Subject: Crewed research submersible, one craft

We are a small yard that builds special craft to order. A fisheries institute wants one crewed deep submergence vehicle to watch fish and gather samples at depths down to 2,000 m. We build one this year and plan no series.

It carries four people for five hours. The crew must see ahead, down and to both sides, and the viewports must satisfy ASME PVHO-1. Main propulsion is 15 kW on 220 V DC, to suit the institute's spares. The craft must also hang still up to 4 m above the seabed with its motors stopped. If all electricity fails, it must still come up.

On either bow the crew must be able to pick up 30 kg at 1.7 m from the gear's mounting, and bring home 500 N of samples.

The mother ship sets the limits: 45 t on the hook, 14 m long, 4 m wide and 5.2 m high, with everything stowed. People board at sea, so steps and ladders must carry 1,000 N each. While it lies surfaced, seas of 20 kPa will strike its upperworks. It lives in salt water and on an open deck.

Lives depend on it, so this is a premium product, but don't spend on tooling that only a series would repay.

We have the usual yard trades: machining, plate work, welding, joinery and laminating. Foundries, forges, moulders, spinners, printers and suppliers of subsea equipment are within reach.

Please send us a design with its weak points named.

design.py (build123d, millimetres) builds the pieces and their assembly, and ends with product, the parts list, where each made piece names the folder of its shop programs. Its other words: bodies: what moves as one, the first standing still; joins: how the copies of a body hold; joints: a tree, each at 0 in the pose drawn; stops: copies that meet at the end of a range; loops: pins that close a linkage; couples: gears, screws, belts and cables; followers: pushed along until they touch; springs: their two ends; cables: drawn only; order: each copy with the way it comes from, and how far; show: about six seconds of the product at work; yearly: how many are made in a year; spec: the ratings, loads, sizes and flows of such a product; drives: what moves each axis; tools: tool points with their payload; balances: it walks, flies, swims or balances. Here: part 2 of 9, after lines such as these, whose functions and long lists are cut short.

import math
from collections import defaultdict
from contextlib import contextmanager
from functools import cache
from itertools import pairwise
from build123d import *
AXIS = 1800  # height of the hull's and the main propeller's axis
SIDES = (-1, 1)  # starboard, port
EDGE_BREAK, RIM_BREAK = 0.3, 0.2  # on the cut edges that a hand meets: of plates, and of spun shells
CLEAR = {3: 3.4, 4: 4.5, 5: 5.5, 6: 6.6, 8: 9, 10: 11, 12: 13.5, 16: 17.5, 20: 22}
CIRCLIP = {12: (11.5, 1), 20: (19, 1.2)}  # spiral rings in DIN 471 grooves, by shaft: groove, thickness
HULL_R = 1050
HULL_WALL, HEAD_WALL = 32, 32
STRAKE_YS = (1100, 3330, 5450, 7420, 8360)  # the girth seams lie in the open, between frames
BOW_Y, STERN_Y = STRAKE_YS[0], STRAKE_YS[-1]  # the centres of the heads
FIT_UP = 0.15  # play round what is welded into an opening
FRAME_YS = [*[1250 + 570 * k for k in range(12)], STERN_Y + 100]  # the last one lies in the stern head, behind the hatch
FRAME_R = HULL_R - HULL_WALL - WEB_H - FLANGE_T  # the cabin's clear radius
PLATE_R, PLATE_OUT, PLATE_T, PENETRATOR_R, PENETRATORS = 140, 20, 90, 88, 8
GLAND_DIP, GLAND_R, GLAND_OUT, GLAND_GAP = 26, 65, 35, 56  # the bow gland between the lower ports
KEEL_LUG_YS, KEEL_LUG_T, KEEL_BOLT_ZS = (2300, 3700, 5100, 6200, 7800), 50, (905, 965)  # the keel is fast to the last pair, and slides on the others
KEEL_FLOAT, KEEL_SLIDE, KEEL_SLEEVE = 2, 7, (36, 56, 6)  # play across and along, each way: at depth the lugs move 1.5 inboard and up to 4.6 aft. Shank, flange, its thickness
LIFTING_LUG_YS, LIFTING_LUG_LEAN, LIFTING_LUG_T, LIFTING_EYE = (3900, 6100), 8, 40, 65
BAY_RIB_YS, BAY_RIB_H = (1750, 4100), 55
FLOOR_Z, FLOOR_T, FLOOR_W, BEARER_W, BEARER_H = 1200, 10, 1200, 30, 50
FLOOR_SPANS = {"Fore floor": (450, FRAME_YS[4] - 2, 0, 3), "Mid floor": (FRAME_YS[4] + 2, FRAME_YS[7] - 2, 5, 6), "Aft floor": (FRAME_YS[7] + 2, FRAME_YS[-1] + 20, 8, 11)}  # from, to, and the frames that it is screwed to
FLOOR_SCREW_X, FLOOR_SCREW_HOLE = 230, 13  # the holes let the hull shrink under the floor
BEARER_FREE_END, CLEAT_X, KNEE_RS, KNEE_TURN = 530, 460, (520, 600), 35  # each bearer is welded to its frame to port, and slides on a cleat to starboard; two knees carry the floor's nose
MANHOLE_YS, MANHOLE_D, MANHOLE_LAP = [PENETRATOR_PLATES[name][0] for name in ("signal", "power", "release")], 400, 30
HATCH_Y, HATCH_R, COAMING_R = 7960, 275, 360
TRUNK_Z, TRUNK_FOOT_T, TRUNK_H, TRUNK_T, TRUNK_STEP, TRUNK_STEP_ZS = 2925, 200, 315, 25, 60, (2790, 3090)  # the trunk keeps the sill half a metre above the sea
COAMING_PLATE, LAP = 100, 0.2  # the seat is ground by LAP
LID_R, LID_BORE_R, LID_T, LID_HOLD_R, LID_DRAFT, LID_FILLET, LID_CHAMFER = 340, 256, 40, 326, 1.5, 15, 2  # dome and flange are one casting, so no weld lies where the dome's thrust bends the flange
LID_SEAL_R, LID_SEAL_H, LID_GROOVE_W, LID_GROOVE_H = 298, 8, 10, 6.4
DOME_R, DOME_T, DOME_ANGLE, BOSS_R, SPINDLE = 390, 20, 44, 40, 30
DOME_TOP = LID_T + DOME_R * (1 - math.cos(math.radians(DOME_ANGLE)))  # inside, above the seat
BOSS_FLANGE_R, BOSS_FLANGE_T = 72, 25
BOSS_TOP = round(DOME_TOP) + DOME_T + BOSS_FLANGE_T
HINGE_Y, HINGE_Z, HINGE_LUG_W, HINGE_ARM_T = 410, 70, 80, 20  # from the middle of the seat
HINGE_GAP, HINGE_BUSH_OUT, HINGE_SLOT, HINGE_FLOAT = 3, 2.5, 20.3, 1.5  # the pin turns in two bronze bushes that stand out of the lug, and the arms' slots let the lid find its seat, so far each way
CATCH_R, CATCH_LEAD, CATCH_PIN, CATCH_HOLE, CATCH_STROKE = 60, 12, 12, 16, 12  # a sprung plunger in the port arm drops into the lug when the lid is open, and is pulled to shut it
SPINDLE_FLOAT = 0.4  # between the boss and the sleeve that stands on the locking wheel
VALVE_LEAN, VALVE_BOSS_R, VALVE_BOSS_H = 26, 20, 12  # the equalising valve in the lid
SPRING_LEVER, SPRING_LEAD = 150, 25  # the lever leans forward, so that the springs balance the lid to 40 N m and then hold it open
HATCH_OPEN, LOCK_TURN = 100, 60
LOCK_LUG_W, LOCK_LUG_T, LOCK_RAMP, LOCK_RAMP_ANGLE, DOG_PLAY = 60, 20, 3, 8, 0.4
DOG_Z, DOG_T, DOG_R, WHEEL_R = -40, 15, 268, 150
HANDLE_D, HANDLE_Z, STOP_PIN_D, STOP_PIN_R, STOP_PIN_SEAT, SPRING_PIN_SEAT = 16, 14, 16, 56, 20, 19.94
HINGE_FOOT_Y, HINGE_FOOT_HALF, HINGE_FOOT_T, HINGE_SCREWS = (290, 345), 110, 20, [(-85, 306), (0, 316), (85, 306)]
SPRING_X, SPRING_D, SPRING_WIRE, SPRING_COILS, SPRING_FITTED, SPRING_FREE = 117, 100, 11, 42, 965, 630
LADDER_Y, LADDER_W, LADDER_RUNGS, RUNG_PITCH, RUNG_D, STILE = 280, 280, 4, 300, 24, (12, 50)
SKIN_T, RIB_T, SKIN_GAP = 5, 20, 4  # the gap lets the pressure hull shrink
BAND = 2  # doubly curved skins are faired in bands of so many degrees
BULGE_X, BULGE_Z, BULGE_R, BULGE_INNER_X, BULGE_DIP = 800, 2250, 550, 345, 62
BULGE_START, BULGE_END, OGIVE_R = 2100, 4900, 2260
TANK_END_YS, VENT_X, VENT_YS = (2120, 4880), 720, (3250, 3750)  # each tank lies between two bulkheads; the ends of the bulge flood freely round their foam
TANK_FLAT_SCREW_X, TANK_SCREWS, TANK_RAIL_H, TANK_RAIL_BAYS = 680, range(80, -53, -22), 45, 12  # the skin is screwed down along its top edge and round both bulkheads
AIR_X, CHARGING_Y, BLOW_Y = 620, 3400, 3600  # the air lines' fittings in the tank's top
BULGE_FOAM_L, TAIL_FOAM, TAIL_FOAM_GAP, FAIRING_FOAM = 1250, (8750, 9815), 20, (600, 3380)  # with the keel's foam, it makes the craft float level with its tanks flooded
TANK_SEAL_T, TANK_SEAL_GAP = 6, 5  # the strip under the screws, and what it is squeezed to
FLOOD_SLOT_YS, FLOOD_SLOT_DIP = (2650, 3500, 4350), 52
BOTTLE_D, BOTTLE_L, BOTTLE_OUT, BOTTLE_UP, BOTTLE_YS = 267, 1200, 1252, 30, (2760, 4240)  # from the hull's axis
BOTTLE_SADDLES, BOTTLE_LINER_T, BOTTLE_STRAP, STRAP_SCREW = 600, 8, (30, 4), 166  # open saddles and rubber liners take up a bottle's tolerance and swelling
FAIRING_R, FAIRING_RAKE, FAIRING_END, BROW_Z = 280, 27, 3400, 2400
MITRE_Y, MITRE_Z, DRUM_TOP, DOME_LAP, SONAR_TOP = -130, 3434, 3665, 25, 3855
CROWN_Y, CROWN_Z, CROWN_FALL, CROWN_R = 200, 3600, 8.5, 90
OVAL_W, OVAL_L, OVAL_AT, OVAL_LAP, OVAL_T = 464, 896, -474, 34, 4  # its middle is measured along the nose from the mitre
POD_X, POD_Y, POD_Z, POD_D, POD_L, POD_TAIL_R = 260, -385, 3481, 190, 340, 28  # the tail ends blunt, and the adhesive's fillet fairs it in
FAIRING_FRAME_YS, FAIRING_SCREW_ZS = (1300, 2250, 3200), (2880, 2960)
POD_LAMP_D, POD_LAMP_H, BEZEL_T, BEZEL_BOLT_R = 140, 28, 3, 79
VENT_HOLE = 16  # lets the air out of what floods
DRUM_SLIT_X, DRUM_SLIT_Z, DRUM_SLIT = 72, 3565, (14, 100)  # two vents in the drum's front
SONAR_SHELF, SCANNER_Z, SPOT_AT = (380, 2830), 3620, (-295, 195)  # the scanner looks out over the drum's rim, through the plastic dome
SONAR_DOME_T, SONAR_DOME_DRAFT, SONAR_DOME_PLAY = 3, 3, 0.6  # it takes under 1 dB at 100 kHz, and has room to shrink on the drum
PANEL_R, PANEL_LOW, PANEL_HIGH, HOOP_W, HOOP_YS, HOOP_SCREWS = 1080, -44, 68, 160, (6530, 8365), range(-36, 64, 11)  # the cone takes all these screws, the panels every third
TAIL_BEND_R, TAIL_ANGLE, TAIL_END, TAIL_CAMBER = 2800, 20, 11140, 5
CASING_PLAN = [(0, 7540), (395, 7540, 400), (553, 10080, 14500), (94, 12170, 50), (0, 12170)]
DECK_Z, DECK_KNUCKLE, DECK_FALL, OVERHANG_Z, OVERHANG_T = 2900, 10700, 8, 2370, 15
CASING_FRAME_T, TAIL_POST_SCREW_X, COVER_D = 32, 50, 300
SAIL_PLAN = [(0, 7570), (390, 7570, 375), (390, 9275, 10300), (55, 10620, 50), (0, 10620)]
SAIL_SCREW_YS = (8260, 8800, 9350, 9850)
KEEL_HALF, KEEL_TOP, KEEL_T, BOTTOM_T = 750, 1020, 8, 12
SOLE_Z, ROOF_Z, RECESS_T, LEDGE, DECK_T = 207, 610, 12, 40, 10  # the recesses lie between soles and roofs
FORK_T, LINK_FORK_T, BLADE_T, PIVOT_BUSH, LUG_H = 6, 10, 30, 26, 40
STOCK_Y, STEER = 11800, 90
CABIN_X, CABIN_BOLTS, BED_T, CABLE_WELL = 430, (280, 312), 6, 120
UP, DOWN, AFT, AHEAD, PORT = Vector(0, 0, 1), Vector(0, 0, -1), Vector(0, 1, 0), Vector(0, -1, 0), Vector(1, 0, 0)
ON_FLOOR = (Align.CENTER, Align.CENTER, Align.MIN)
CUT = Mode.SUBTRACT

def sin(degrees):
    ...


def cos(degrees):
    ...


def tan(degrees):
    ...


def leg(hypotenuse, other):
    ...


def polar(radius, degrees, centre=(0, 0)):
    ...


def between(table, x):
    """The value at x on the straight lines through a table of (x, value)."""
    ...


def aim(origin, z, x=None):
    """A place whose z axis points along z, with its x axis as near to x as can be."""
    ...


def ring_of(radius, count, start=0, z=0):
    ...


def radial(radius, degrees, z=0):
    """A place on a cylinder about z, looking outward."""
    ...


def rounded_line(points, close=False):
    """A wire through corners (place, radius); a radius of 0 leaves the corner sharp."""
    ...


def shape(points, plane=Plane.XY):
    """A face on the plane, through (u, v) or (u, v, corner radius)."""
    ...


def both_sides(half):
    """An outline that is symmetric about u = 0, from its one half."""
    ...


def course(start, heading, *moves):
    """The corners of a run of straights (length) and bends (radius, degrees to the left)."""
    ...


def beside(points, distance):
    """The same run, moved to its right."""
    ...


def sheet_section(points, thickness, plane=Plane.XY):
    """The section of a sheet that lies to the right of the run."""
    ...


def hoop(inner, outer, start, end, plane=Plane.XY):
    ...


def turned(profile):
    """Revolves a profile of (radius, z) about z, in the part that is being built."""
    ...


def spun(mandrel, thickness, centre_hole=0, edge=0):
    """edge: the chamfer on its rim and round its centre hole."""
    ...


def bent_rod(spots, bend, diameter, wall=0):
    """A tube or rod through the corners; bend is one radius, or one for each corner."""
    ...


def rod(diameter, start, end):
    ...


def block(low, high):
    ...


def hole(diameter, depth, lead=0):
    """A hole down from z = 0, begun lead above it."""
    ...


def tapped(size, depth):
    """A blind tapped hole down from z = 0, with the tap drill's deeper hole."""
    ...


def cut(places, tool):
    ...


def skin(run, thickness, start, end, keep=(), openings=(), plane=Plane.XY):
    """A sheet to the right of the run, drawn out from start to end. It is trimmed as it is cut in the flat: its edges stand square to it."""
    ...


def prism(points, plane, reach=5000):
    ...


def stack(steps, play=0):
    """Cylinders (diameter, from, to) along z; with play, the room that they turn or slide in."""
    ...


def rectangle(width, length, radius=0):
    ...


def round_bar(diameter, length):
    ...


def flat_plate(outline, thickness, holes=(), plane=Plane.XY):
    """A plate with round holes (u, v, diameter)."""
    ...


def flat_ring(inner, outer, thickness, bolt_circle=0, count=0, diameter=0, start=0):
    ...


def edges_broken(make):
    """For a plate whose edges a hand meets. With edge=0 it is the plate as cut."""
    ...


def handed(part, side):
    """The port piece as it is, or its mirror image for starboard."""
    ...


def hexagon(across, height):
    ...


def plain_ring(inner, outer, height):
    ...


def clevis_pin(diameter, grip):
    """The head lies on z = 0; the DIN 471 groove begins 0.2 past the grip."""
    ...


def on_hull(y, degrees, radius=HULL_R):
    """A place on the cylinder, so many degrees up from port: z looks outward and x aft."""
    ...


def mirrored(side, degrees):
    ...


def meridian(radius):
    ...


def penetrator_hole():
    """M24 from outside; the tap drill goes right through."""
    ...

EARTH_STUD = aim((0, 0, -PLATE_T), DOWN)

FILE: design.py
@cache
def make_penetrator_plate():
    with BuildPart() as plate:
        turned([(0, 0), (PLATE_R - 2, 0), (PLATE_R, -2), (PLATE_R, 2 - PLATE_T), (PLATE_R - 2, -PLATE_T), (0, -PLATE_T)])
        cut(ring_of(PENETRATOR_R, PENETRATORS), penetrator_hole())
        cut([EARTH_STUD], tapped(8, 22))
    return plate.part


@cache
def make_bow_gland():
    with BuildPart() as gland:
        turned([(0, 0), (GLAND_R + 12, 0, 18), (GLAND_R + 12, -GLAND_OUT), (GLAND_R, -GLAND_OUT), (GLAND_R, 2 - PLATE_T), (GLAND_R - 2, -PLATE_T), (0, -PLATE_T)])
        cut(ring_of(GLAND_GAP / 2, 2), penetrator_hole())
    return gland.part


def through_hull(head):
    """An M24 stem with its hexagon, from the profile of what stands outside."""
    with BuildPart() as fitting:
        turned([*head, (15, 14), (12, 0), (12, -28), (10, -28), (10, -PLATE_T - 12), (0, -PLATE_T - 12)])
        add(hexagon(34, 14))
    return fitting.part


@cache
def make_penetrator():
    return through_hull([(0, 40), (11, 40)])


@cache
def make_pipe_penetrator():
    return through_hull([(0, 40), (8, 40), (8, 24), (15, 24)])


@cache
def make_charging_socket():
    return through_hull([(0, 70), (26, 70, 4), (26, 26), (15, 26)])


@cache
def make_telephone_transducer():
    return through_hull([(0, 110), (36, 110, 30), (36, 26), (15, 26)])


def less_hull():
    """Takes the hull's section from the sketch that is being built."""
    with Locations((0, AXIS)):
        Circle(HULL_R, mode=CUT)


@cache
def make_keel_lug():
    face = KEEL_HALF - KEEL_T - KEEL_FLOAT
    with BuildPart() as lug:  # its holes are spotted through the keel's sides
        with BuildSketch(Plane.XZ):
            add(shape([(500, 860), (face, 860), (face, KEEL_TOP), (500, KEEL_TOP)]))
            less_hull()
        extrude(amount=KEEL_LUG_T / 2, both=True)
        cut([aim((face, 0, z), PORT) for z in KEEL_BOLT_ZS], tapped(20, 36))
    return lug.part


@cache
def make_keel_shim():
    """Its thickness is chosen to suit the two weldments."""
    return flat_plate(both_sides([(KEEL_LUG_T / 2, z) for z in (KEEL_BOLT_ZS[0] - 30, KEEL_BOLT_ZS[1] + 30)]), KEEL_FLOAT, [(0, z, CLEAR[20]) for z in KEEL_BOLT_ZS], Plane.YZ)


SLEEVE_L = KEEL_T + 2 * KEEL_FLOAT


@cache
def make_keel_sleeve():
    """Its bolt clamps it to the lug, and the keel's side hangs on it by a slot."""
    shank_d, flange, thickness = KEEL_SLEEVE
    with BuildPart() as sleeve:
        bore, top = 10.5, SLEEVE_L + thickness
        turned([(bore, 0), (shank_d / 2 - 0.5, 0), (shank_d / 2, 0.5), (shank_d / 2, SLEEVE_L), (flange / 2, SLEEVE_L), (flange / 2, top), (bore + 1, top), (bore, top - 1)])
    return sleeve.part


@cache
def make_lifting_lug():
    return flat_plate([(-140, 0), (140, 0), (0, LIFTING_EYE + 100, 62)], LIFTING_LUG_T, [(0, LIFTING_EYE, 60)], Plane.XZ.offset(-LIFTING_LUG_T / 2))


@edges_broken
def make_bay_rib():
    with BuildPart() as rib:
        extrude(hoop(HULL_R, HULL_R + BAY_RIB_H, -44, -5, Plane.XZ), RIB_T / 2, both=True)
    return rib.part


BEARER_TOP = FLOOR_Z - FLOOR_T
BEARER_ENDS = [leg(FRAME_R - 0.1, AXIS - z) for z in (BEARER_TOP, BEARER_TOP - BEARER_H)]


@cache
def make_floor_bearer():
    with BuildPart() as bearer:
        extrude(shape([(BEARER_ENDS[0], BEARER_H / 2), (BEARER_ENDS[1], -BEARER_H / 2), (-BEARER_FREE_END, -BEARER_H / 2), (-BEARER_FREE_END, BEARER_H / 2)], Plane.XZ), BEARER_W / 2, both=True)
        cut([Pos(side * FLOOR_SCREW_X, 0, BEARER_H / 2) for side in SIDES], tapped(10, 14))
    return bearer.part


@cache
def make_floor_cleat():
    with BuildPart() as cleat:
        with BuildSketch(Plane.XZ):
            with Locations((-CLEAT_X, BEARER_TOP - BEARER_H)):
                Rectangle(FRAME_R, FRAME_R, align=(Align.MAX, Align.MAX))
            with Locations((0, AXIS)):
                Circle(FRAME_R - 0.1, mode=Mode.INTERSECT)
        extrude(amount=RIB_T / 2, both=True)
    return cleat.part


@cache
def make_floor_knee():
    with BuildPart() as knee:
        with BuildSketch(Plane.XZ):
            add(shape([*[(r, 0) for r in KNEE_RS], *[(r, BEARER_TOP) for r in KNEE_RS[::-1]]]))
            with Locations((0, AXIS)):
                Circle((HULL_R - HEAD_WALL) * cos(BAND / 2) - 0.05, mode=Mode.INTERSECT)
        extrude(amount=DECK_T / 2, both=True)
    return knee.part


def manhole_screws(z):
    return ring_of((MANHOLE_D + MANHOLE_LAP) / 2, 4, 45, z)


@cache
def make_manhole_cover():
    return flat_ring(0, MANHOLE_D + 2 * MANHOLE_LAP, SKIN_T, (MANHOLE_D + MANHOLE_LAP) / 2, 4, CLEAR[6], 45)


def floor_screws(name):
    return [Pos(side * FLOOR_SCREW_X, FRAME_YS[k], FLOOR_Z) for k in FLOOR_SPANS[name][2:] for side in SIDES]


def floor_plate(name, nose=20):
    start, end = FLOOR_SPANS[name][:2]
    with BuildPart() as plate:
        extrude(shape(both_sides([(FLOOR_W / 2, start, nose), (FLOOR_W / 2, end, 20)]), Plane.XY.offset(BEARER_TOP)), FLOOR_T)
        cut(floor_screws(name), hole(FLOOR_SCREW_HOLE, FLOOR_T))
        cover_screws_at = [(spot.position.X, y + spot.position.Y) for y in MANHOLE_YS for spot in manhole_screws(0)]
        for spots, diameter in ((cabin_screws() + cover_screws_at, 6), (FLOOR_CABLE_HOLES, CABLE_WELL), ([(0, y) for y in MANHOLE_YS], MANHOLE_D)):
            if here := [Pos(x, y, FLOOR_Z) for x, y in spots if start < y < end]:
                cut(here, hole(diameter, FLOOR_T))
    return plate.part


@cache
def make_fore_floor():
    return floor_plate("Fore floor", 550)


@cache
def make_mid_floor():
    return floor_plate("Mid floor")


@cache
def make_aft_floor():
    return floor_plate("Aft floor")
# Hatch
@cache
def make_trunk_foot():
    return flat_ring(2 * HATCH_R, 2 * COAMING_R, -TRUNK_FOOT_T)


@cache
def make_trunk():
    return flat_ring(2 * HATCH_R, 2 * (HATCH_R + TRUNK_T), TRUNK_H + LAP)


@cache
def make_coaming():
    with BuildPart() as ring:
        with BuildSketch():
            Circle(COAMING_R)
            Circle(HATCH_R, mode=CUT)
        extrude(amount=LAP - COAMING_PLATE)
    return ring.part


def lock_lug_blank():
    with BuildPart() as lug:
        with BuildSketch():
            with Locations((HATCH_R - 25, 0)):
                Rectangle(40, LOCK_LUG_W, align=(Align.MIN, Align.CENTER))
            Circle(HATCH_R - 0.1, mode=Mode.INTERSECT)
        extrude(amount=LOCK_LUG_T)
    return lug.part


@cache
def make_lock_lug():
    edge = LOCK_LUG_W / 2
    with BuildPart() as lug:  # its ramp draws the lid down onto the seal
        add(lock_lug_blank())
        add(prism([(edge, 0), (edge, LOCK_RAMP), (edge - LOCK_RAMP / tan(LOCK_RAMP_ANGLE), 0)], Plane.YZ), mode=CUT)
    return lug.part


SPRING_PIN, SPRING_PIN_OPEN = (polar(SPRING_LEVER, 90 + SPRING_LEAD - turn, (HINGE_Y, HINGE_Z)) for turn in (0, HATCH_OPEN))
CATCH, CATCH_OPEN = (polar(CATCH_R, CATCH_LEAD - turn, (HINGE_Y, HINGE_Z)) for turn in (0, HATCH_OPEN))


@cache
def make_hinge_lug():
    tail, rest = SPRING_PIN_OPEN[0] + 25, SPRING_PIN_OPEN[1] - 10  # the spring pin comes to rest on the tail
    with BuildPart() as lug:
        outline = [(COAMING_R, -80), (COAMING_R + 20, -80), (HINGE_Y + 20, -25), (tail, rest - 40), (tail, rest), (HINGE_Y - 30, rest, 25), (HINGE_Y - 30, 15), (COAMING_R, -5)]
        extrude(shape(outline, Plane.YZ), HINGE_LUG_W / 2, both=True)
        for spot, diameter in (((HINGE_Y, HINGE_Z), PIVOT_BUSH), (CATCH_OPEN, CATCH_HOLE)):
            cut([aim((0, *spot), PORT)], hole(diameter, 50, 50))
    return lug.part


@cache
def make_lid_seal():
    """Its lips close under 0.3 N a mm, which a hand on the locking wheel overcomes; the sea spreads them."""
    back, lip = LID_SEAL_R - LID_GROOVE_W / 2, LID_SEAL_H / 2
    half = [(back, LID_GROOVE_H / 2), (back + 3, LID_GROOVE_H / 2), (back + 8.5, lip), (back + 9, lip - 2), (back + 3.5, 0.8)]
    with BuildPart() as seal:
        turned([*half, *[(r, -z) for r, z in half[::-1]]])
    return seal.part


def lid_profile(stock=0):
    """Its outside and its inside, each from the crown to the seat, on which stock is left."""
    foot = math.degrees(math.acos(1 - (DOME_TOP + DOME_T - LID_T) / (DOME_R + DOME_T + LID_FILLET)))
    knee = math.degrees(math.asin((LID_BORE_R - LID_FILLET) / (DOME_R - LID_FILLET)))
    outside = course((0, DOME_TOP + DOME_T), 0, (DOME_R + DOME_T, -foot), (LID_FILLET, foot))
    inside = course((0, DOME_TOP), 0, (DOME_R, -knee), (LID_FILLET, knee + LID_DRAFT - 90))
    (r, z), draft = inside[-1], tan(LID_DRAFT)
    return [*outside, (LID_R - LID_T * draft - LID_CHAMFER, LID_T), (LID_R - (LID_T - LID_CHAMFER) * draft, LID_T - LID_CHAMFER), (LID_R + stock * draft, -stock)], [*inside[:-1], (r + (z + stock) * draft, -stock)]


LID_PAD = (HINGE_FOOT_HALF + 5, HINGE_FOOT_Y[0] - 1)  # the flat under the hinge's foot: half its width, and where it begins
LID_VALVE = Pos(0, 0, DOME_TOP - DOME_R) * Rot(VALVE_LEAN, 0, 0) * Pos(0, 0, leg(DOME_R + DOME_T, VALVE_BOSS_R))


@cache
def make_lid_dome():
    (outside, inside), (half, start) = lid_profile(), LID_PAD
    with BuildPart() as dome:
        turned([*outside, *inside[::-1]])
        add(flat_ring(2 * LID_SEAL_R - LID_GROOVE_W, 2 * LID_SEAL_R + LID_GROOVE_W, LID_GROOVE_H), mode=CUT)
        add(block((-half, start, LID_T), (half, LID_R, LID_T + DOME_T)), mode=CUT)
        cut(ring_of(LID_HOLD_R, 4, 45, LID_T), hole(CLEAR[6], LID_T))  # for the lifting lanyard, outside the seal
        cut([Pos(*spot, LID_T) for spot in HINGE_SCREWS], tapped(12, 23))
        cut([Pos(0, 0, DOME_TOP + DOME_T)], hole(2 * BOSS_R + 0.4, 2 * DOME_T, 5))
        cut([LID_VALVE], hole(2 * VALVE_BOSS_R, 2 * DOME_T, 5))
    return dome.part


@cache
def make_valve_boss():
    r, foot = VALVE_BOSS_R - FIT_UP, -DOME_T - 4
    with BuildPart() as boss:
        turned([(12.5, foot), (r - 1, foot), (r, foot + 1), (r, 0), (VALVE_BOSS_R + 10, 0), (VALVE_BOSS_R + 10, VALVE_BOSS_H), (12.5, VALVE_BOSS_H)])
    return boss.part


@cache
def make_equalising_valve():
    """It is opened from either side before the lid is unlocked; the sea presses it shut."""
    with BuildPart() as valve:
        turned([(0, -85), (11, -85, 3), (11, -55), (8, -52), (8, -22), (12.5, -22), (12.5, 0), (17, 0), (17, 26), (8, 28), (8, 36), (22, 38), (22, 48, 3), (0, 48)])
        add(hexagon(41, 14))
    return valve.part


BOSS_FOOT = round(DOME_TOP) - BOSS_TOP - 30


@cache
def make_spindle_boss():
    with BuildPart() as boss:
        turned([(SPINDLE / 2, BOSS_FOOT), (BOSS_R - 1, BOSS_FOOT), (BOSS_R, BOSS_FOOT + 1), (BOSS_R, -BOSS_FLANGE_T), (BOSS_FLANGE_R, -BOSS_FLANGE_T), (BOSS_FLANGE_R, 0), (SPINDLE / 2 + 1.5, 0), (SPINDLE / 2, -3)])
        cut(stop_pins(), hole(STOP_PIN_D, BOSS_FLANGE_T))
    return boss.part


def stop_pins():
    clear = math.degrees(math.asin((HANDLE_D + STOP_PIN_D) / 2 / STOP_PIN_R))
    return [Pos(*polar(STOP_PIN_R, a)) for a in (-clear, LOCK_TURN + clear)]


SPINDLE_THREAD = (DOG_Z - DOG_T - BOSS_TOP - 28, DOG_Z - DOG_T - BOSS_TOP - 4.5)


@cache
def make_hatch_spindle():
    r, seat = SPINDLE / 2 - 0.03, DOG_Z - BOSS_TOP
    with BuildPart() as spindle:
        turned([(0, 32), (24, 32), (26, 30), (26, 0), (r, 0), (r, -20), (r - 2.4, -20), (r - 2.4, -24), (r, -24), (r, seat), (12.97, seat), (12.97, seat - DOG_T + 1), (12.5, seat - DOG_T + 0.5), (8.3, seat - DOG_T + 0.5), (8.3, seat - DOG_T - 4.5), (10, seat - DOG_T - 4.5), (10, seat - DOG_T - 27), (9, seat - DOG_T - 28), (0, seat - DOG_T - 28)])
        cut([aim((0, 0, HANDLE_Z), PORT)], hole(HANDLE_D, 30, 30))
    return spindle.part


@cache
def make_spindle_sleeve():
    """A thrust sleeve between wheel and boss: it keeps the spindle and its O-ring in when the lid is lifted by either."""
    return plain_ring(SPINDLE + 1, SPINDLE + 10, BOSS_TOP + BOSS_FOOT - DOG_Z - SPINDLE_FLOAT)


@cache
def make_hatch_handle():
    with BuildPart() as handle:
        add(rod(HANDLE_D, (-130, 0, 0), (130, 0, 0)))
    return handle.part


@cache
def make_locking_wheel():
    with BuildPart() as wheel:
        with BuildSketch():
            Circle(WHEEL_R)
            Circle(WHEEL_R - 22, mode=CUT)
            Circle(38)
            with PolarLocations(DOG_R / 2, 3, -90):
                Rectangle(DOG_R, 36)
            Circle(DOG_R, mode=Mode.INTERSECT)
            Circle(13, mode=CUT)
        extrude(amount=-DOG_T)
        cut([radial(38, 90, -DOG_T / 2)], hole(8, 26))
    return wheel.part


@cache
def make_hinge_foot():
    return flat_plate(both_sides([(HINGE_FOOT_HALF, HINGE_FOOT_Y[0], 8), (HINGE_FOOT_HALF, HINGE_FOOT_Y[1], 20)]), HINGE_FOOT_T, [(*spot, CLEAR[12]) for spot in HINGE_SCREWS])


@cache
def make_hinge_arm():
    (y, z), (toe, heel), sole = SPRING_PIN, HINGE_FOOT_Y, LID_T + HINGE_FOOT_T
    ear = [(HINGE_Y + 25, LID_T - 4, 30), (CATCH[0] + 36, CATCH[1] - 22, 26), (CATCH[0] + 26, CATCH[1] + 30, 26), (HINGE_Y + 10, CATCH[1] + 42, 30)]
    with BuildPart() as arm:
        with BuildSketch(Plane.YZ):
            add(shape([(toe + 6, sole), (heel + 2, sole), (heel + 22, LID_T - 4), *ear, (y + 18, z + 28, 26), (y - 24, z + 28, 22)]))
            with Locations((HINGE_Y, HINGE_Z)):
                SlotCenterToCenter(2 * HINGE_FLOAT, HINGE_SLOT, 90, mode=CUT)
        extrude(amount=HINGE_ARM_T / 2, both=True)
        for spot, diameter in ((CATCH, 20), (SPRING_PIN, SPRING_PIN_SEAT)):
            cut([aim((0, *spot), PORT)], hole(diameter, 20, 20))
    return arm.part


CATCH_BARREL = 30


@cache
def make_catch_barrel():
    with BuildPart() as barrel:
        turned([(0, -HINGE_ARM_T), (10, -HINGE_ARM_T), (10, CATCH_BARREL), (0, CATCH_BARREL)])
        add(hexagon(27, 10))
        add(stack([(CATCH_PIN + 0.1, -HINGE_ARM_T, CATCH_BARREL), (16.1, -CATCH_STROKE - 4, 1)]), mode=CUT)
    return barrel.part


@cache
def make_catch_plunger():
    """While the lid is not fully open, its tip rides on the lug's side."""
    r, point_at, knob = CATCH_PIN / 2, -HINGE_ARM_T - HINGE_GAP, CATCH_BARREL + CATCH_STROKE
    with BuildPart() as plunger:
        turned([(0, point_at), (r - 1, point_at), (r, point_at + 1), (r, -4), (8, -4), (8, 0), (r, 0), (r, knob), (10, knob), (10, knob + 12), (18, knob + 15), (18, knob + 25, 4), (0, knob + 25)])
    return plunger.part


HINGE_GRIP = HINGE_LUG_W + 2 * (HINGE_GAP + HINGE_ARM_T)  # the lug is left as rolled plate


@cache
def make_hinge_pin():
    return clevis_pin(20, HINGE_GRIP)


SPRING_CLIP = SPRING_X + SPRING_WIRE


@cache
def make_spring_pin():
    groove, clip = CIRCLIP[20]
    half = [(10, SPRING_X - 13), (9.9, SPRING_X - 12), (9.9, SPRING_CLIP), (groove / 2, SPRING_CLIP), (groove / 2, SPRING_CLIP + clip + 0.1), (9.9, SPRING_CLIP + clip + 0.1), (9.9, SPRING_CLIP + 5), (9, SPRING_CLIP + 6), (0, SPRING_CLIP + 6)]
    with BuildPart() as pin:
        turned([*half, *[(r, -z) for r, z in half[::-1]]])
    return pin.part


@cache
def make_hatch_spring():
    r = (SPRING_D - SPRING_WIRE) / 2
    with BuildPart() as spring:  # the coils as a plain tube, and a hook at each end
        turned([(r - SPRING_WIRE / 2, 2 * r), (SPRING_D / 2, 2 * r), (SPRING_D / 2, SPRING_FITTED - 2 * r), (r - SPRING_WIRE / 2, SPRING_FITTED - 2 * r)])
        for end, inward in ((0, r), (SPRING_FITTED, -r)):
            add(bent_rod([(r, 0, end + inward), (r, 0, end), (-r, 0, end), (-r, 0, end + 2.2 * inward)], r, SPRING_WIRE - 0.1))
        Cylinder(SPRING_D, SPRING_FITTED, align=ON_FLOOR, mode=Mode.INTERSECT)
    return spring.part


@cache
def make_ladder_stile():
    with BuildPart() as stile:
        Box(*STILE, LADDER_RUNGS * RUNG_PITCH + 30, align=(Align.CENTER, Align.CENTER, Align.MAX))
    return stile.part

@cache
def make_ladder_rung():
    return round_bar(RUNG_D, LADDER_W)


@cache
def make_trunk_step():
    with BuildPart() as ledge:
        with BuildSketch():
            Circle(HATCH_R - 0.1)
            with Locations((0, HATCH_R - TRUNK_STEP)):
                Rectangle(2 * HATCH_R, 2 * HATCH_R, align=(Align.CENTER, Align.MAX), mode=CUT)
        extrude(amount=DECK_T)
    return ledge.part


# Main ballast tanks
def on_bulge(y, degrees, radius=BULGE_R):
    x, z = polar(radius, degrees, (BULGE_X, BULGE_Z))
    return aim((x, y, z), (cos(degrees), 0, sin(degrees)), AFT)


def bulge_line(inset=0, start=BULGE_INNER_X):
    return course((start, BULGE_Z + BULGE_R - inset), 0, BULGE_X - start, (BULGE_R - inset, -90 - BULGE_DIP))


BULGE_Y = (BULGE_START + BULGE_END) / 2


TANK_RAIL_TOP = BULGE_Z + BULGE_R - SKIN_T - TANK_SEAL_GAP
TANK_RAIL_BEVEL = 25.5  # the hull's slope under the rail
TANK_RAIL_RISE = RIB_T / 2 * tan(TANK_RAIL_BEVEL)
TANK_RAIL_X = leg(HULL_R + 0.02, TANK_RAIL_TOP - TANK_RAIL_H + TANK_RAIL_RISE / 2 - AXIS) + RIB_T / 4
TANK_HALF = TANK_END_YS[1] - BULGE_Y


def on_tank_top(x, y, inset=0):
    return Pos(x, y, BULGE_Z + BULGE_R - inset)


def rail_screws(inset=0):
    return [on_tank_top(TANK_RAIL_X, TANK_HALF * (2 * k / TANK_RAIL_BAYS - 1), inset) for k in range(1, TANK_RAIL_BAYS)]


def bulkhead_screws(y, inset=0):
    return [*[on_tank_top(x, y, inset) for x in (TANK_RAIL_X, TANK_FLAT_SCREW_X)], *[on_bulge(y, a, BULGE_R - inset) for a in TANK_SCREWS]]


def rib_screws(inset=0):
    return [on_bulge(0, a, BULGE_R - inset) for a in TANK_SCREWS[:-1]]


def seal_screws(inset=0):
    """From the middle of the tank."""
    return [*rail_screws(inset), *bulkhead_screws(-TANK_HALF, inset), *bulkhead_screws(TANK_HALF, inset)]


@edges_broken
def make_bulge_skin():
    slots = [on_bulge(y - BULGE_Y, -FLOOD_SLOT_DIP) * prism(rectangle(400, 70, 35), Plane.XY, 20) for y in FLOOD_SLOT_YS]
    with BuildPart() as shell:
        add(skin(bulge_line(), SKIN_T, BULGE_START - BULGE_Y, BULGE_END - BULGE_Y, openings=slots, plane=Plane.XZ))
        cut([*seal_screws(), *rib_screws()], hole(CLEAR[10] + 1, 10, 1))  # the hull shrinks under it
        cut([on_tank_top(x, y - BULGE_Y) for x, y in (*[(VENT_X, y) for y in VENT_YS], (AIR_X, CHARGING_Y), (AIR_X, BLOW_Y))], hole(25, SKIN_T))
    return shell.part


BULGE_PULL = (90 - BULGE_DIP) / 2  # the ends are pressed in this direction, degrees up from outboard


def ogive(inset, end):
    """The profile of a bulge's end (y, radius); end is -1 forward and 1 aft."""
    start = BULGE_START if end < 0 else BULGE_END
    return [(start + end * (OGIVE_R - inset) * sin(a), (OGIVE_R - inset) * cos(a) - OGIVE_R + BULGE_R) for a in range(0, 41, BAND)]


def bulge_body(profile, dip):
    """A profile (y, radius) swept round the bulge's axis from its top, and drawn inboard as its flat deck."""
    face = shape(profile, Plane((BULGE_X, 0, BULGE_Z), AFT, PORT))
    return Solid.revolve(face, 90 + dip, Axis((BULGE_X, 0, BULGE_Z), AFT)).fuse(Solid.extrude(face, -PORT * (BULGE_X - 250)))


def bulge_outline(end):
    """Where the end meets the pressure hull, seen along the pull."""
    lows, highs = [], []
    for (y0, r0), (y1, r1) in pairwise(ogive(SKIN_T, end)):
        for y, r in ((y0, r0), ((y0 + y1) / 2, (r0 + r1) / 2)):
            section = [(x, BULGE_Z + r) for x in range(BULGE_INNER_X, BULGE_X)] + [polar(r, 90 - k / 10, (BULGE_X, BULGE_Z)) for k in range(10 * (90 + BULGE_DIP) + 1)]
            clear = [z * cos(BULGE_PULL) - x * sin(BULGE_PULL) for x, z in section if math.hypot(x, z - AXIS, max(BOW_Y - y, 0)) > HULL_R + SKIN_GAP]
            if clear:
                lows.append((y, min(clear)))
                highs.append((y, max(clear)))
    return [*lows, *highs[::-1]]


def bulge_end(end):
    with BuildPart() as shell:
        add(bulge_body([*ogive(0, end), *ogive(SKIN_T, end)[::-1]], BULGE_DIP + 6))
        add(prism(bulge_outline(end), Plane((0, 0, 0), AFT, (cos(BULGE_PULL), 0, sin(BULGE_PULL)))), mode=Mode.INTERSECT)
    return shell.part


@cache
def make_port_bulge_nose():
    return bulge_end(-1)


@cache
def make_starboard_bulge_nose():
    return handed(make_port_bulge_nose(), -1)


@cache
def make_port_bulge_tail():
    return bulge_end(1)


@cache
def make_starboard_bulge_tail():
    return handed(make_port_bulge_tail(), -1)


BULGE_OFFSET = Vector(BULGE_X, 0, BULGE_Z - AXIS)


@cache
def make_bulge_foam():
    """It fills an end of the bulge, along z; x points away from the hull."""
    outside = [(r - 0.1, y - BULGE_END) for y, r in ogive(SKIN_T, 1) if y < BULGE_END + BULGE_FOAM_L]
    with BuildPart() as foam:
        turned([(0, 0), *outside, (0, outside[-1][1])])
        cut([Pos(-BULGE_OFFSET.length, 0, BULGE_FOAM_L)], hole(2 * (HULL_R + 20), 2 * BULGE_FOAM_L))
    return foam.part


def tank_section(inset, start):
    """Adds the room between skin and hull, from x = start outward, to the sketch that is being built."""
    add(shape([*bulge_line(inset, start), (BULGE_X, AXIS), (start, BULGE_Z)]))
    less_hull()


@cache
def make_tank_bulkhead():
    with BuildPart() as bulkhead:
        with BuildSketch(Plane.XZ):
            tank_section(SKIN_T + TANK_SEAL_GAP, TANK_RAIL_X - RIB_T / 2)
        extrude(amount=RIB_T / 2, both=True)
        cut(bulkhead_screws(0, SKIN_T + TANK_SEAL_GAP), tapped(10, 18))
    return bulkhead.part


@cache
def make_tank_rail():
    """Half of its foot is bevelled to lie on the hull; the wedge under the other half is welded up airtight."""
    x, z = RIB_T / 2, TANK_RAIL_H / 2
    with BuildPart() as rail:
        extrude(shape([(-x, TANK_RAIL_RISE - z), (0, -z), (x, -z), (x, z), (-x, z)], Plane.XZ), TANK_HALF - x, both=True)
        cut([Pos(0, spot.position.Y, TANK_RAIL_H / 2) for spot in rail_screws()], tapped(10, 18))
    return rail.part


@cache
def make_tank_seal():
    """It runs along the rail and down both bulkheads; the tank's lower edge lies under the flood slots, and needs none."""
    inset, start = SKIN_T + TANK_SEAL_GAP - TANK_SEAL_T, TANK_RAIL_X - RIB_T / 2
    with BuildPart() as seal:
        for end in SIDES:
            extrude(sheet_section(bulge_line(inset, start), TANK_SEAL_T, Plane.XZ.offset(end * TANK_HALF)), RIB_T / 2, both=True)
        add(block((start, -TANK_HALF, TANK_RAIL_TOP), (start + RIB_T, TANK_HALF, TANK_RAIL_TOP + TANK_SEAL_T)))
        cut(seal_screws(), hole(10, 20))
    return seal.part


@edges_broken
def make_bulge_rib():
    with BuildPart() as rib:
        with BuildSketch(Plane.XZ):
            tank_section(SKIN_T, TANK_RAIL_X + 2 * RIB_T)
            with Locations(polar(BOTTLE_OUT, BOTTLE_UP, (0, AXIS))):
                Circle(BOTTLE_D / 2, mode=CUT)
            with Locations([polar(400, degrees, (BULGE_X, BULGE_Z)) for degrees in (-18, 80)]):
                Circle(85, mode=CUT)
            with Locations((AIR_X, BULGE_Z + BULGE_R)):
                Circle(40, mode=CUT)  # for the air to pass
        extrude(amount=RIB_T / 2, both=True)
        cut(rib_screws(SKIN_T), tapped(10, 18))
    return rib.part


SADDLE_R, SADDLE_TOP = BOTTLE_D / 2 + BOTTLE_LINER_T - 1.5, -10  # the liner is squeezed by 1.5


def strap_screws(z):
    return [Pos(0, side * STRAP_SCREW, SADDLE_TOP + z) for side in SIDES]


@cache
def make_bottle_saddle():
    with BuildPart() as saddle:
        with BuildSketch(Plane.YZ):
            add(shape(both_sides([(STRAP_SCREW + 22, -BOTTLE_D), (STRAP_SCREW + 22, SADDLE_TOP)])))
            Circle(SADDLE_R, mode=CUT)
            with Locations((0, -BOTTLE_OUT)):
                Circle(HULL_R, mode=CUT)
        extrude(amount=RIB_T / 2, both=True)
        cut(strap_screws(0), tapped(10, 20))
    return saddle.part


@cache
def make_bottle_liner():
    return plain_ring(BOTTLE_D, BOTTLE_D + 2 * BOTTLE_LINER_T, BOTTLE_STRAP[0])


@cache
def make_bottle_strap():
    width, thickness = BOTTLE_STRAP
    run = both_sides([(STRAP_SCREW + 18, SADDLE_TOP), (SADDLE_R, SADDLE_TOP, 2 * thickness), (SADDLE_R, SADDLE_R, SADDLE_R)])
    with BuildPart() as strap:
        extrude(sheet_section(run, thickness, Plane.YZ), width / 2, both=True)
        cut(strap_screws(thickness), hole(CLEAR[10], thickness))
    return strap.part


@cache
def make_air_bottle():
    r, half = BOTTLE_D / 2, BOTTLE_L / 2
    with BuildPart() as bottle:
        turned([(0, -half), (r, -half, r), (r, half - 70, r), (0, half - 70)])
        add(rod(50, (0, 0, 0), (0, 0, half)))
    return bottle.part


@cache
def make_vent_valve():
    with BuildPart() as valve:
        turned([(0, -10), (12.5, -10), (12.5, 0), (45, 0), (45, 12), (24, 18), (24, 70), (36, 76), (36, 100, 12), (0, 100)])
    return valve.part


@cache
def make_charging_valve():
    """The bottles' line comes from below and leaves at its side for the cabin; the ship's hose goes on under its cap."""
    with BuildPart() as valve:
        turned([(0, -10), (12.5, -10), (12.5, 0), (18, 0), (18, 44), (14, 46), (14, 68, 3), (0, 68)])
        add(hexagon(41, 12))
    return valve.part


# Sonar fairing
NOSE = Plane((0, MITRE_Y, MITRE_Z), PORT, (0, -sin(FAIRING_RAKE), cos(FAIRING_RAKE)))
CROWN = Plane((0, CROWN_Y, CROWN_Z), PORT, (0, -cos(CROWN_FALL), sin(CROWN_FALL)))
FAIRING_IN = FAIRING_R - SKIN_T
DRUM_CLEAR_Y = MITRE_Y + 60  # from here aft the sides pass outside the drum


def crown_z(y, below=0):
    return CROWN_Z - (y - CROWN_Y) * tan(CROWN_FALL) - below / cos(CROWN_FALL)


def mitre_at(y):
    return y, MITRE_Z + (y - MITRE_Y) * tan(FAIRING_RAKE / 2)


def oval(less=0):
    plane = Plane(NOSE.from_local_coords((0, 0, OVAL_AT)), PORT, -NOSE.y_dir)
    return Solid.extrude(Face(Wire.make_ellipse(OVAL_W / 2 - less, OVAL_L / 2 - less, plane)), plane.z_dir * 400)


def oval_screws(radius):
    spots = [((OVAL_W - OVAL_LAP) / 2 * cos(a), (OVAL_L - OVAL_LAP) / 2 * sin(a)) for a in range(0, 360, 45)]
    return [NOSE.location * radial(radius, math.degrees(math.asin(x / FAIRING_R)) - 90, OVAL_AT + z) for x, z in spots]


def fairing_screws(half):
    return [aim((side * half, 0, z), PORT * side) for side in SIDES for z in FAIRING_SCREW_ZS]


def fairing_skin(run):
    brow_y, foot = MITRE_Y + (MITRE_Z - BROW_Z) * tan(FAIRING_RAKE), AXIS + leg(HULL_R + SKIN_GAP, FAIRING_IN)
    lip = (brow_y - 4 * FAIRING_IN / cos(FAIRING_RAKE), BROW_Z + 4 * SKIN_T * sin(FAIRING_RAKE))  # so that the outside ends level
    outline = [mitre_at(lip[0]), mitre_at(MITRE_Y), (DRUM_CLEAR_Y, mitre_at(DRUM_CLEAR_Y)[1] - 1), *[(y, crown_z(y, CROWN_R)) for y in (DRUM_CLEAR_Y, FAIRING_END)], (FAIRING_END, foot), (BOW_Y, foot), (BOW_Y, BROW_Z), (brow_y, BROW_Z), lip]
    bow = Solid.make_sphere(HULL_R + SKIN_GAP, Plane((0, BOW_Y, AXIS), DOWN, PORT))
    return skin(run, SKIN_T, -2400, 200, [prism(outline, Plane.YZ)], [*(oval(OVAL_LAP) - block((-15, -1000, 0), (15, 1000, SONAR_TOP))).solids(), bow], NOSE)


@cache
def make_fairing_nose():
    with BuildPart() as nose:
        add(fairing_skin(course((-FAIRING_IN, 0), -90, (FAIRING_IN, 180))))
        cut(oval_screws(FAIRING_R), hole(5, 8, 1))
    return nose.part


@edges_broken
def make_fairing_side():
    with BuildPart() as side:
        add(fairing_skin([(-FAIRING_IN, 3300), (-FAIRING_IN, 0)]))
        cut([Pos(0, y, 0) * spot for y in FAIRING_FRAME_YS for spot in fairing_screws(FAIRING_R)], hole(CLEAR[10], SKIN_T))
    return side.part


@cache
def make_fairing_crown():
    run = both_sides([(FAIRING_IN, -CROWN_R), (FAIRING_IN, -SKIN_T, CROWN_R - SKIN_T)])
    drum = rod(2 * FAIRING_R + 1, (0, MITRE_Y, BROW_Z), (0, MITRE_Y, SONAR_TOP))
    with BuildPart() as crown:
        add(skin(run, SKIN_T, -3500, 500, [block((-500, DRUM_CLEAR_Y + 15, BROW_Z), (500, FAIRING_END, SONAR_TOP))], [drum], CROWN))
    return crown.part


def dome_screws(radius):
    return [Pos(0, MITRE_Y, 0) * radial(radius, a, DRUM_TOP - DOME_LAP / 2) for a in range(0, 360, 60)]


def pod_lead(side):
    """From the back of a pod's lamp to the drum's axis."""
    back = Vector(side * POD_X, POD_Y + POD_LAMP_H, POD_Z)
    return aim(back, Vector(0, MITRE_Y, POD_Z) - back)


@cache
def make_sonar_drum():
    outline = [mitre_at(-500), mitre_at(300), (300, DRUM_TOP), (-500, DRUM_TOP)]
    slits = [Pos(side * DRUM_SLIT_X, MITRE_Y - FAIRING_R, DRUM_SLIT_Z) * prism(rectangle(*DRUM_SLIT, DRUM_SLIT[0] / 2), Plane.XZ, 50) for side in SIDES]
    with BuildPart() as drum:
        add(skin(course((0, MITRE_Y + FAIRING_IN), 180, (FAIRING_IN, 360)), SKIN_T, BROW_Z, SONAR_TOP, [prism(outline, Plane.YZ)], slits))
        cut(dome_screws(FAIRING_R), hole(5, 8, 1))
        cut([pod_lead(side) for side in SIDES], hole(16, 0, 200))
    return drum.part


SONAR_DOME = Pos(0, MITRE_Y, SONAR_TOP - SONAR_DOME_T) * Rot(180, 0, 0)


def dome_skirt(z):
    """The radius inside the dome's skirt at that height, and its depth under the crown."""
    return FAIRING_R + SONAR_DOME_PLAY + (DRUM_TOP - z) * tan(SONAR_DOME_DRAFT), SONAR_TOP - SONAR_DOME_T - z


DOME_MANDREL = [(0, 0), (135, 0, 280), (*dome_skirt(DRUM_TOP + 75), 130), dome_skirt(DRUM_TOP - DOME_LAP)]


@cache
def make_sonar_dome():
    with BuildPart() as dome:
        spun(DOME_MANDREL, SONAR_DOME_T, VENT_HOLE)
        cut([SONAR_DOME.inverse() * spot for spot in dome_screws(FAIRING_R)], hole(CLEAR[6], 2, 8))
    return dome.part


@cache
def make_sonar_window():
    with BuildPart() as window:
        add(skin(course(polar(FAIRING_R, -150), -60, (FAIRING_R, 120)), OVAL_T, -1200, 200, [oval()], plane=NOSE))
        cut(oval_screws(FAIRING_R), hole(CLEAR[6], 2, 6))
    return window.part


@edges_broken
def make_fairing_end():
    with BuildPart() as end:
        with BuildSketch(Plane.XZ):
            add(shape(both_sides([(FAIRING_IN, BROW_Z), (FAIRING_IN, math.floor(crown_z(FAIRING_END, SKIN_T)), CROWN_R)])))
            with Locations((0, AXIS)):
                Circle(HULL_R + SKIN_GAP, mode=CUT)
            with Locations((0, AXIS + HULL_R + 20)):
                SlotOverall(200, 110, mode=CUT)
        extrude(amount=SKIN_T)
    return end.part


@edges_broken
def make_brow_plate():
    with BuildPart() as brow:
        with BuildSketch():
            add(shape(both_sides([(150, 72, 250), (345, 190, 30), (345, 340)])))
            with Locations((0, BOW_Y)):
                Circle(round(leg(HULL_R, BROW_Z - KEEL_T - AXIS)) + SKIN_GAP, mode=CUT)
            with Locations(SPOT_AT):
                Circle(CLEAR[10] / 2, mode=CUT)
        extrude(amount=-KEEL_T)
    return brow.part


@cache
def make_fairing_frame():
    with BuildPart() as frame:
        with BuildSketch(Plane.XZ):
            add(shape(both_sides([(FAIRING_IN, BROW_Z), (FAIRING_IN, FAIRING_SCREW_ZS[1] + 35, 10)])))
            less_hull()
            with Locations((0, AXIS + HULL_R + 65)):
                SlotOverall(400, 90, mode=CUT)
        extrude(amount=RIB_T / 2, both=True)
        cut(fairing_screws(FAIRING_IN), tapped(10, 22))
    return frame.part


@cache
def make_fairing_foam():
    floor, inset = FAIRING_SCREW_ZS[1] + 40, SKIN_T + 10  # the air passes over it to the vents
    with BuildPart() as foam:
        extrude(shape([*[(y, floor) for y in FAIRING_FOAM], *[(y, crown_z(y, inset)) for y in FAIRING_FOAM[::-1]]], Plane.YZ), FAIRING_IN - 0.1, both=True)
        fillet(foam.edges().sort_by(SortBy.LENGTH)[-2:], CROWN_R - inset)
    return foam.part


@cache
def make_sonar_shelf():
    return flat_plate(rectangle(2 * FAIRING_IN, 300), -KEEL_T, [(0, 0, CLEAR[20])])


@cache
def make_scanner_shelf():
    return flat_ring(CLEAR[20], 2 * FAIRING_IN - 0.2, -KEEL_T, 195, 4, 80, 45)


@cache
def make_sonar_head():
    with BuildPart() as head:
        turned([(0, -32), (10, -32), (10, 0), (70, 0), (120, 60), (120, 178), (106, 192), (0, 205)])
    return head.part


def bezel_screws(side, z):
    return [aim((side * POD_X, POD_Y, POD_Z), AHEAD, UP) * spot for spot in ring_of(BEZEL_BOLT_R, 3, z=z)]


@cache
def make_pod_insert():
    with BuildPart() as insert:
        turned([(2.5, 0), (3, 0), (3, -10), (2.5, -10)])
    return insert.part


@cache
def make_port_lamp_pod():
    r, pocket = POD_D / 2, POD_LAMP_D / 2 + 0.3
    with BuildPart() as pod:
        with Locations(aim((POD_X, POD_Y, POD_Z), AFT)):
            add(Solid.revolve(shape([(0, POD_LAMP_H), (pocket, POD_LAMP_H), (pocket, 0), (r, 0, 5), (r, 150, 300), (POD_TAIL_R, POD_L, 5), (0, POD_L)], Plane.XZ), 360, Axis.Z))
        cut([pod_lead(1)], hole(14, 10, 200))
        cut(bezel_screws(1, 0), hole(6, 16))
        add(prism(both_sides([(FAIRING_R, 500), (FAIRING_R, MITRE_Y - FAIRING_R, FAIRING_R)]), Plane.XY), mode=CUT)
    return pod.part


@cache
def make_starboard_lamp_pod():
    return handed(make_port_lamp_pod(), -1)


@cache
def make_pod_lamp():
    with BuildPart() as lamp:
        turned([(0, 0), (POD_LAMP_D / 2, 0), (POD_LAMP_D / 2, POD_LAMP_H), (POD_LAMP_D / 2 - 8, POD_LAMP_H), (30, POD_LAMP_H + 10, 80), (0, POD_LAMP_H + 10)])
    return lamp.part


@cache
def make_lamp_bezel():
    return flat_ring(POD_LAMP_D - 12, POD_D - 12, BEZEL_T, BEZEL_BOLT_R, 3, CLEAR[5])


@cache
def make_spot_lamp():
    with BuildPart() as lamp:
        add([hole(30, 45), rod(100, (0, -110, -66), (0, -30, -66)), rod(64, (0, -30, -66), (0, 10, -66))])
        cut([aim((0, -110, -66), AHEAD)], hole(80, 8))
        cut([Pos()], tapped(10, 18))
    return lamp.part


# Stern panels and tail cone
def hoop_screws(y, radius, side=1):
    return [on_hull(y, mirrored(side, a), radius) for a in HOOP_SCREWS]


HOOP_ROWS = (-HOOP_W / 4, HOOP_W / 4)
PANEL_ROWS = [HOOP_YS[0] + HOOP_ROWS[0], HOOP_YS[1] + HOOP_ROWS[0]]
PANEL_Y = sum(PANEL_ROWS) / 2


@edges_broken
def make_stern_hoop():
    with BuildPart() as strip:
        extrude(hoop(HULL_R, PANEL_R - SKIN_T, PANEL_LOW, PANEL_HIGH, Plane.XZ.shift_origin((0, 0, AXIS))), HOOP_W / 2, both=True)
        cut([spot for y in HOOP_ROWS for spot in hoop_screws(y, PANEL_R)], hole(10, 40))
    return strip.part


@edges_broken
def make_stern_panel():
    with BuildPart() as panel:
        extrude(hoop(PANEL_R - SKIN_T, PANEL_R, PANEL_LOW, PANEL_HIGH, Plane.XZ.shift_origin((0, 0, AXIS))), PANEL_ROWS[1] - PANEL_Y + HOOP_W / 4 - 1, both=True)
        cut([spot for y in PANEL_ROWS for spot in hoop_screws(y - PANEL_Y, PANEL_R)[::3]], hole(CLEAR[10], 10, 1))
    return panel.part


def tail_line():
    """The inside of the tail cone (y, radius)."""
    inside, start = PANEL_R - SKIN_T + 0.3, HOOP_YS[1] + HOOP_W / 2
    bend = [(start + TAIL_BEND_R * sin(a), inside - TAIL_BEND_R * (1 - cos(a))) for a in range(0, TAIL_ANGLE + 1, BAND)]
    (y, radius), length = bend[-1], TAIL_END - SKIN_T - bend[-1][0]
    cone = [(y + length * k / 10, radius - length * k / 10 * tan(TAIL_ANGLE) + TAIL_CAMBER * k * (10 - k) / 25) for k in range(1, 11)]
    return [(HOOP_YS[1], inside), *bend, *cone]


TAIL = tail_line()
TAIL_CONE = aim((0, TAIL[-1][0], AXIS), AHEAD)
TAIL_MANDREL = [(0, 0), (TAIL[-1][1], 0, 40), *[(r, TAIL[-1][0] - y) for y, r in TAIL[-2::-1]]]
TAIL_HOLE, TAIL_VENT, TAIL_VENT_Y = 100, 50, TAIL_FOAM[1] - 15  # it floods through its end, and has a vent and a drain at the after edge of its foam
TAIL_FLOOD_Y, TAIL_FLOOD_UP = 9410, 5  # a flood hole in each flank, so many degrees up


def tail_radius(y):
    return between(TAIL, y) + SKIN_T / cos(TAIL_ANGLE)


def on_tail(y, degrees):
    """A place on the cone's straight flank, so many degrees up from port."""
    out = Vector(cos(degrees), 0, sin(degrees))
    return aim(Vector(0, y, AXIS) + out * tail_radius(y), out * cos(TAIL_ANGLE) + AFT * sin(TAIL_ANGLE))


def tail_notch(height, start):
    """Half of the notch by which a level plate, so far from the axis, clears the cone."""
    notch = [(leg(tail_radius(y) + 5, height), y) for y in range(start, TAIL_END, 50) if tail_radius(y) + 5 > height]
    return [(0, notch[-1][1] + 50), *notch[::-1]]


def cone_screws(radius):
    return [spot for side in SIDES for spot in hoop_screws(HOOP_YS[1] + HOOP_ROWS[1], radius, side)]


@cache
def make_tail_cone(edge=RIM_BREAK):
    with BuildPart() as cone:
        spun(TAIL_MANDREL, SKIN_T, TAIL_HOLE, edge)
        cut([TAIL_CONE.inverse() * spot for spot in cone_screws(PANEL_R)], hole(CLEAR[10], 10, 2))
        vents = [*[(TAIL_VENT_Y, side * 90) for side in SIDES], *[(TAIL_FLOOD_Y, mirrored(side, TAIL_FLOOD_UP)) for side in SIDES]]
        cut([TAIL_CONE.inverse() * on_tail(*vent) for vent in vents], hole(TAIL_VENT, 15, 5))
    return cone.part


@cache
def make_tail_foam():
    """It is hollowed for the stern head, and bored behind the cone's flood holes and vents."""
    with BuildPart() as foam:
        start, end = TAIL_FOAM
        outside = [(between(TAIL, y) - 0.1, y) for y in (start, *[y for y, _ in TAIL if start < y < end], end)]
        turned([(r, TAIL[-1][0] - y) for r, y in ((TAIL_HOLE, start), *outside, (TAIL_HOLE, end))])
        hollow = [(r, TAIL[-1][0] - STRAKE_YS[-1] - z) for r, z in meridian(HULL_R + TAIL_FOAM_GAP)]
        revolve(shape([*hollow, (0, hollow[-1][1])], Plane.XZ), Axis.Z, mode=CUT)
        cut([TAIL_CONE.inverse() * on_tail(TAIL_FLOOD_Y, mirrored(side, TAIL_FLOOD_UP)) for side in SIDES], hole(TAIL_VENT + 10, HULL_R / 2))
        cut([TAIL_CONE.inverse() * on_tail(TAIL_VENT_Y, side * 90) for side in SIDES], hole(TAIL_VENT + 10, TAIL_VENT, 5))
    return foam.part


@edges_broken
def make_tail_post():
    with BuildPart() as post:
        extrude(shape(both_sides([(80, AXIS + 150, 20), (80, OVERHANG_Z)]), Plane.XZ), RIB_T / 2, both=True)
        cut([Pos(side * TAIL_POST_SCREW_X, 0, OVERHANG_Z) for side in SIDES], tapped(10, 22))
    return post.part


# Casing
def stations(plan, count):
    line = rounded_line([(p[:2], p[2] if len(p) > 2 else 0) for p in plan])
    return [line.position_at(k / count) for k in range(count + 1)]


def half_width(plan, y):
    return between([(p.Y, p.X) for p in stations(plan, 60)[1:-1]], y)


def casing_foot(x, y):
    radius = tail_radius(y) + 3 if y > HOOP_YS[1] else min(PANEL_R + 3, HULL_R + SKIN_GAP + max(x - 250, 0) / 4)
    return AXIS + leg(max(radius, x), x)


def deck_line():
    """The deck's underside (y, z), from aft."""
    under, end = DECK_Z - DECK_T, CASING_PLAN[-1][1] + 50
    return [(end, under - (end - DECK_KNUCKLE) * tan(DECK_FALL)), (DECK_KNUCKLE, under, 2 * DECK_T), (CASING_PLAN[0][1] - 50, under)]


CASING_IN = beside(CASING_PLAN, -SKIN_T)
CASING_FOOT = [(p.Y, z) for p in stations(CASING_IN, 64)[1:] if (z := casing_foot(p.X, p.Y)) > OVERHANG_Z]
OVERHANG_START = round(CASING_FOOT[-1][0]) + 80


@edges_broken
def make_port_casing_side():
    top, nose = [(y - SKIN_T, z) for y, z, *_ in deck_line()], casing_foot(0, CASING_PLAN[0][1])
    outline = [*top, (top[-1][0], nose), (CASING_IN[0][1] + 1, nose), *CASING_FOOT, (OVERHANG_START, OVERHANG_Z), (top[0][0], OVERHANG_Z)]
    with BuildPart() as side:
        add(skin(CASING_IN, SKIN_T, OVERHANG_Z - 10, DECK_Z, [prism(outline, Plane.YZ)]))
    return side.part


@cache
def make_starboard_casing_side(edge=EDGE_BREAK):
    return handed(make_port_casing_side(edge), -1)


def plan_of(half):
    """The whole outline, without the corners on the centre line."""
    return both_sides(half[1:-1])


def sail_screw_x(y):
    return round(half_width(SAIL_PLAN, y) - 45)


def sail_screws(z):
    return [Pos(side * sail_screw_x(y), y, z) for y in SAIL_SCREW_YS for side in SIDES]


COVER = Pos(0, STOCK_Y, DECK_Z - DECK_T - (STOCK_Y - DECK_KNUCKLE) * tan(DECK_FALL)) * Rot(-DECK_FALL, 0, 0) * Pos(0, 0, DECK_T)
DECK_CABLE_HOLE = (0, 10000)


def cover_screws(z):
    return [COVER * spot for spot in ring_of(COVER_D / 2 - 12, 4, 45, z)]
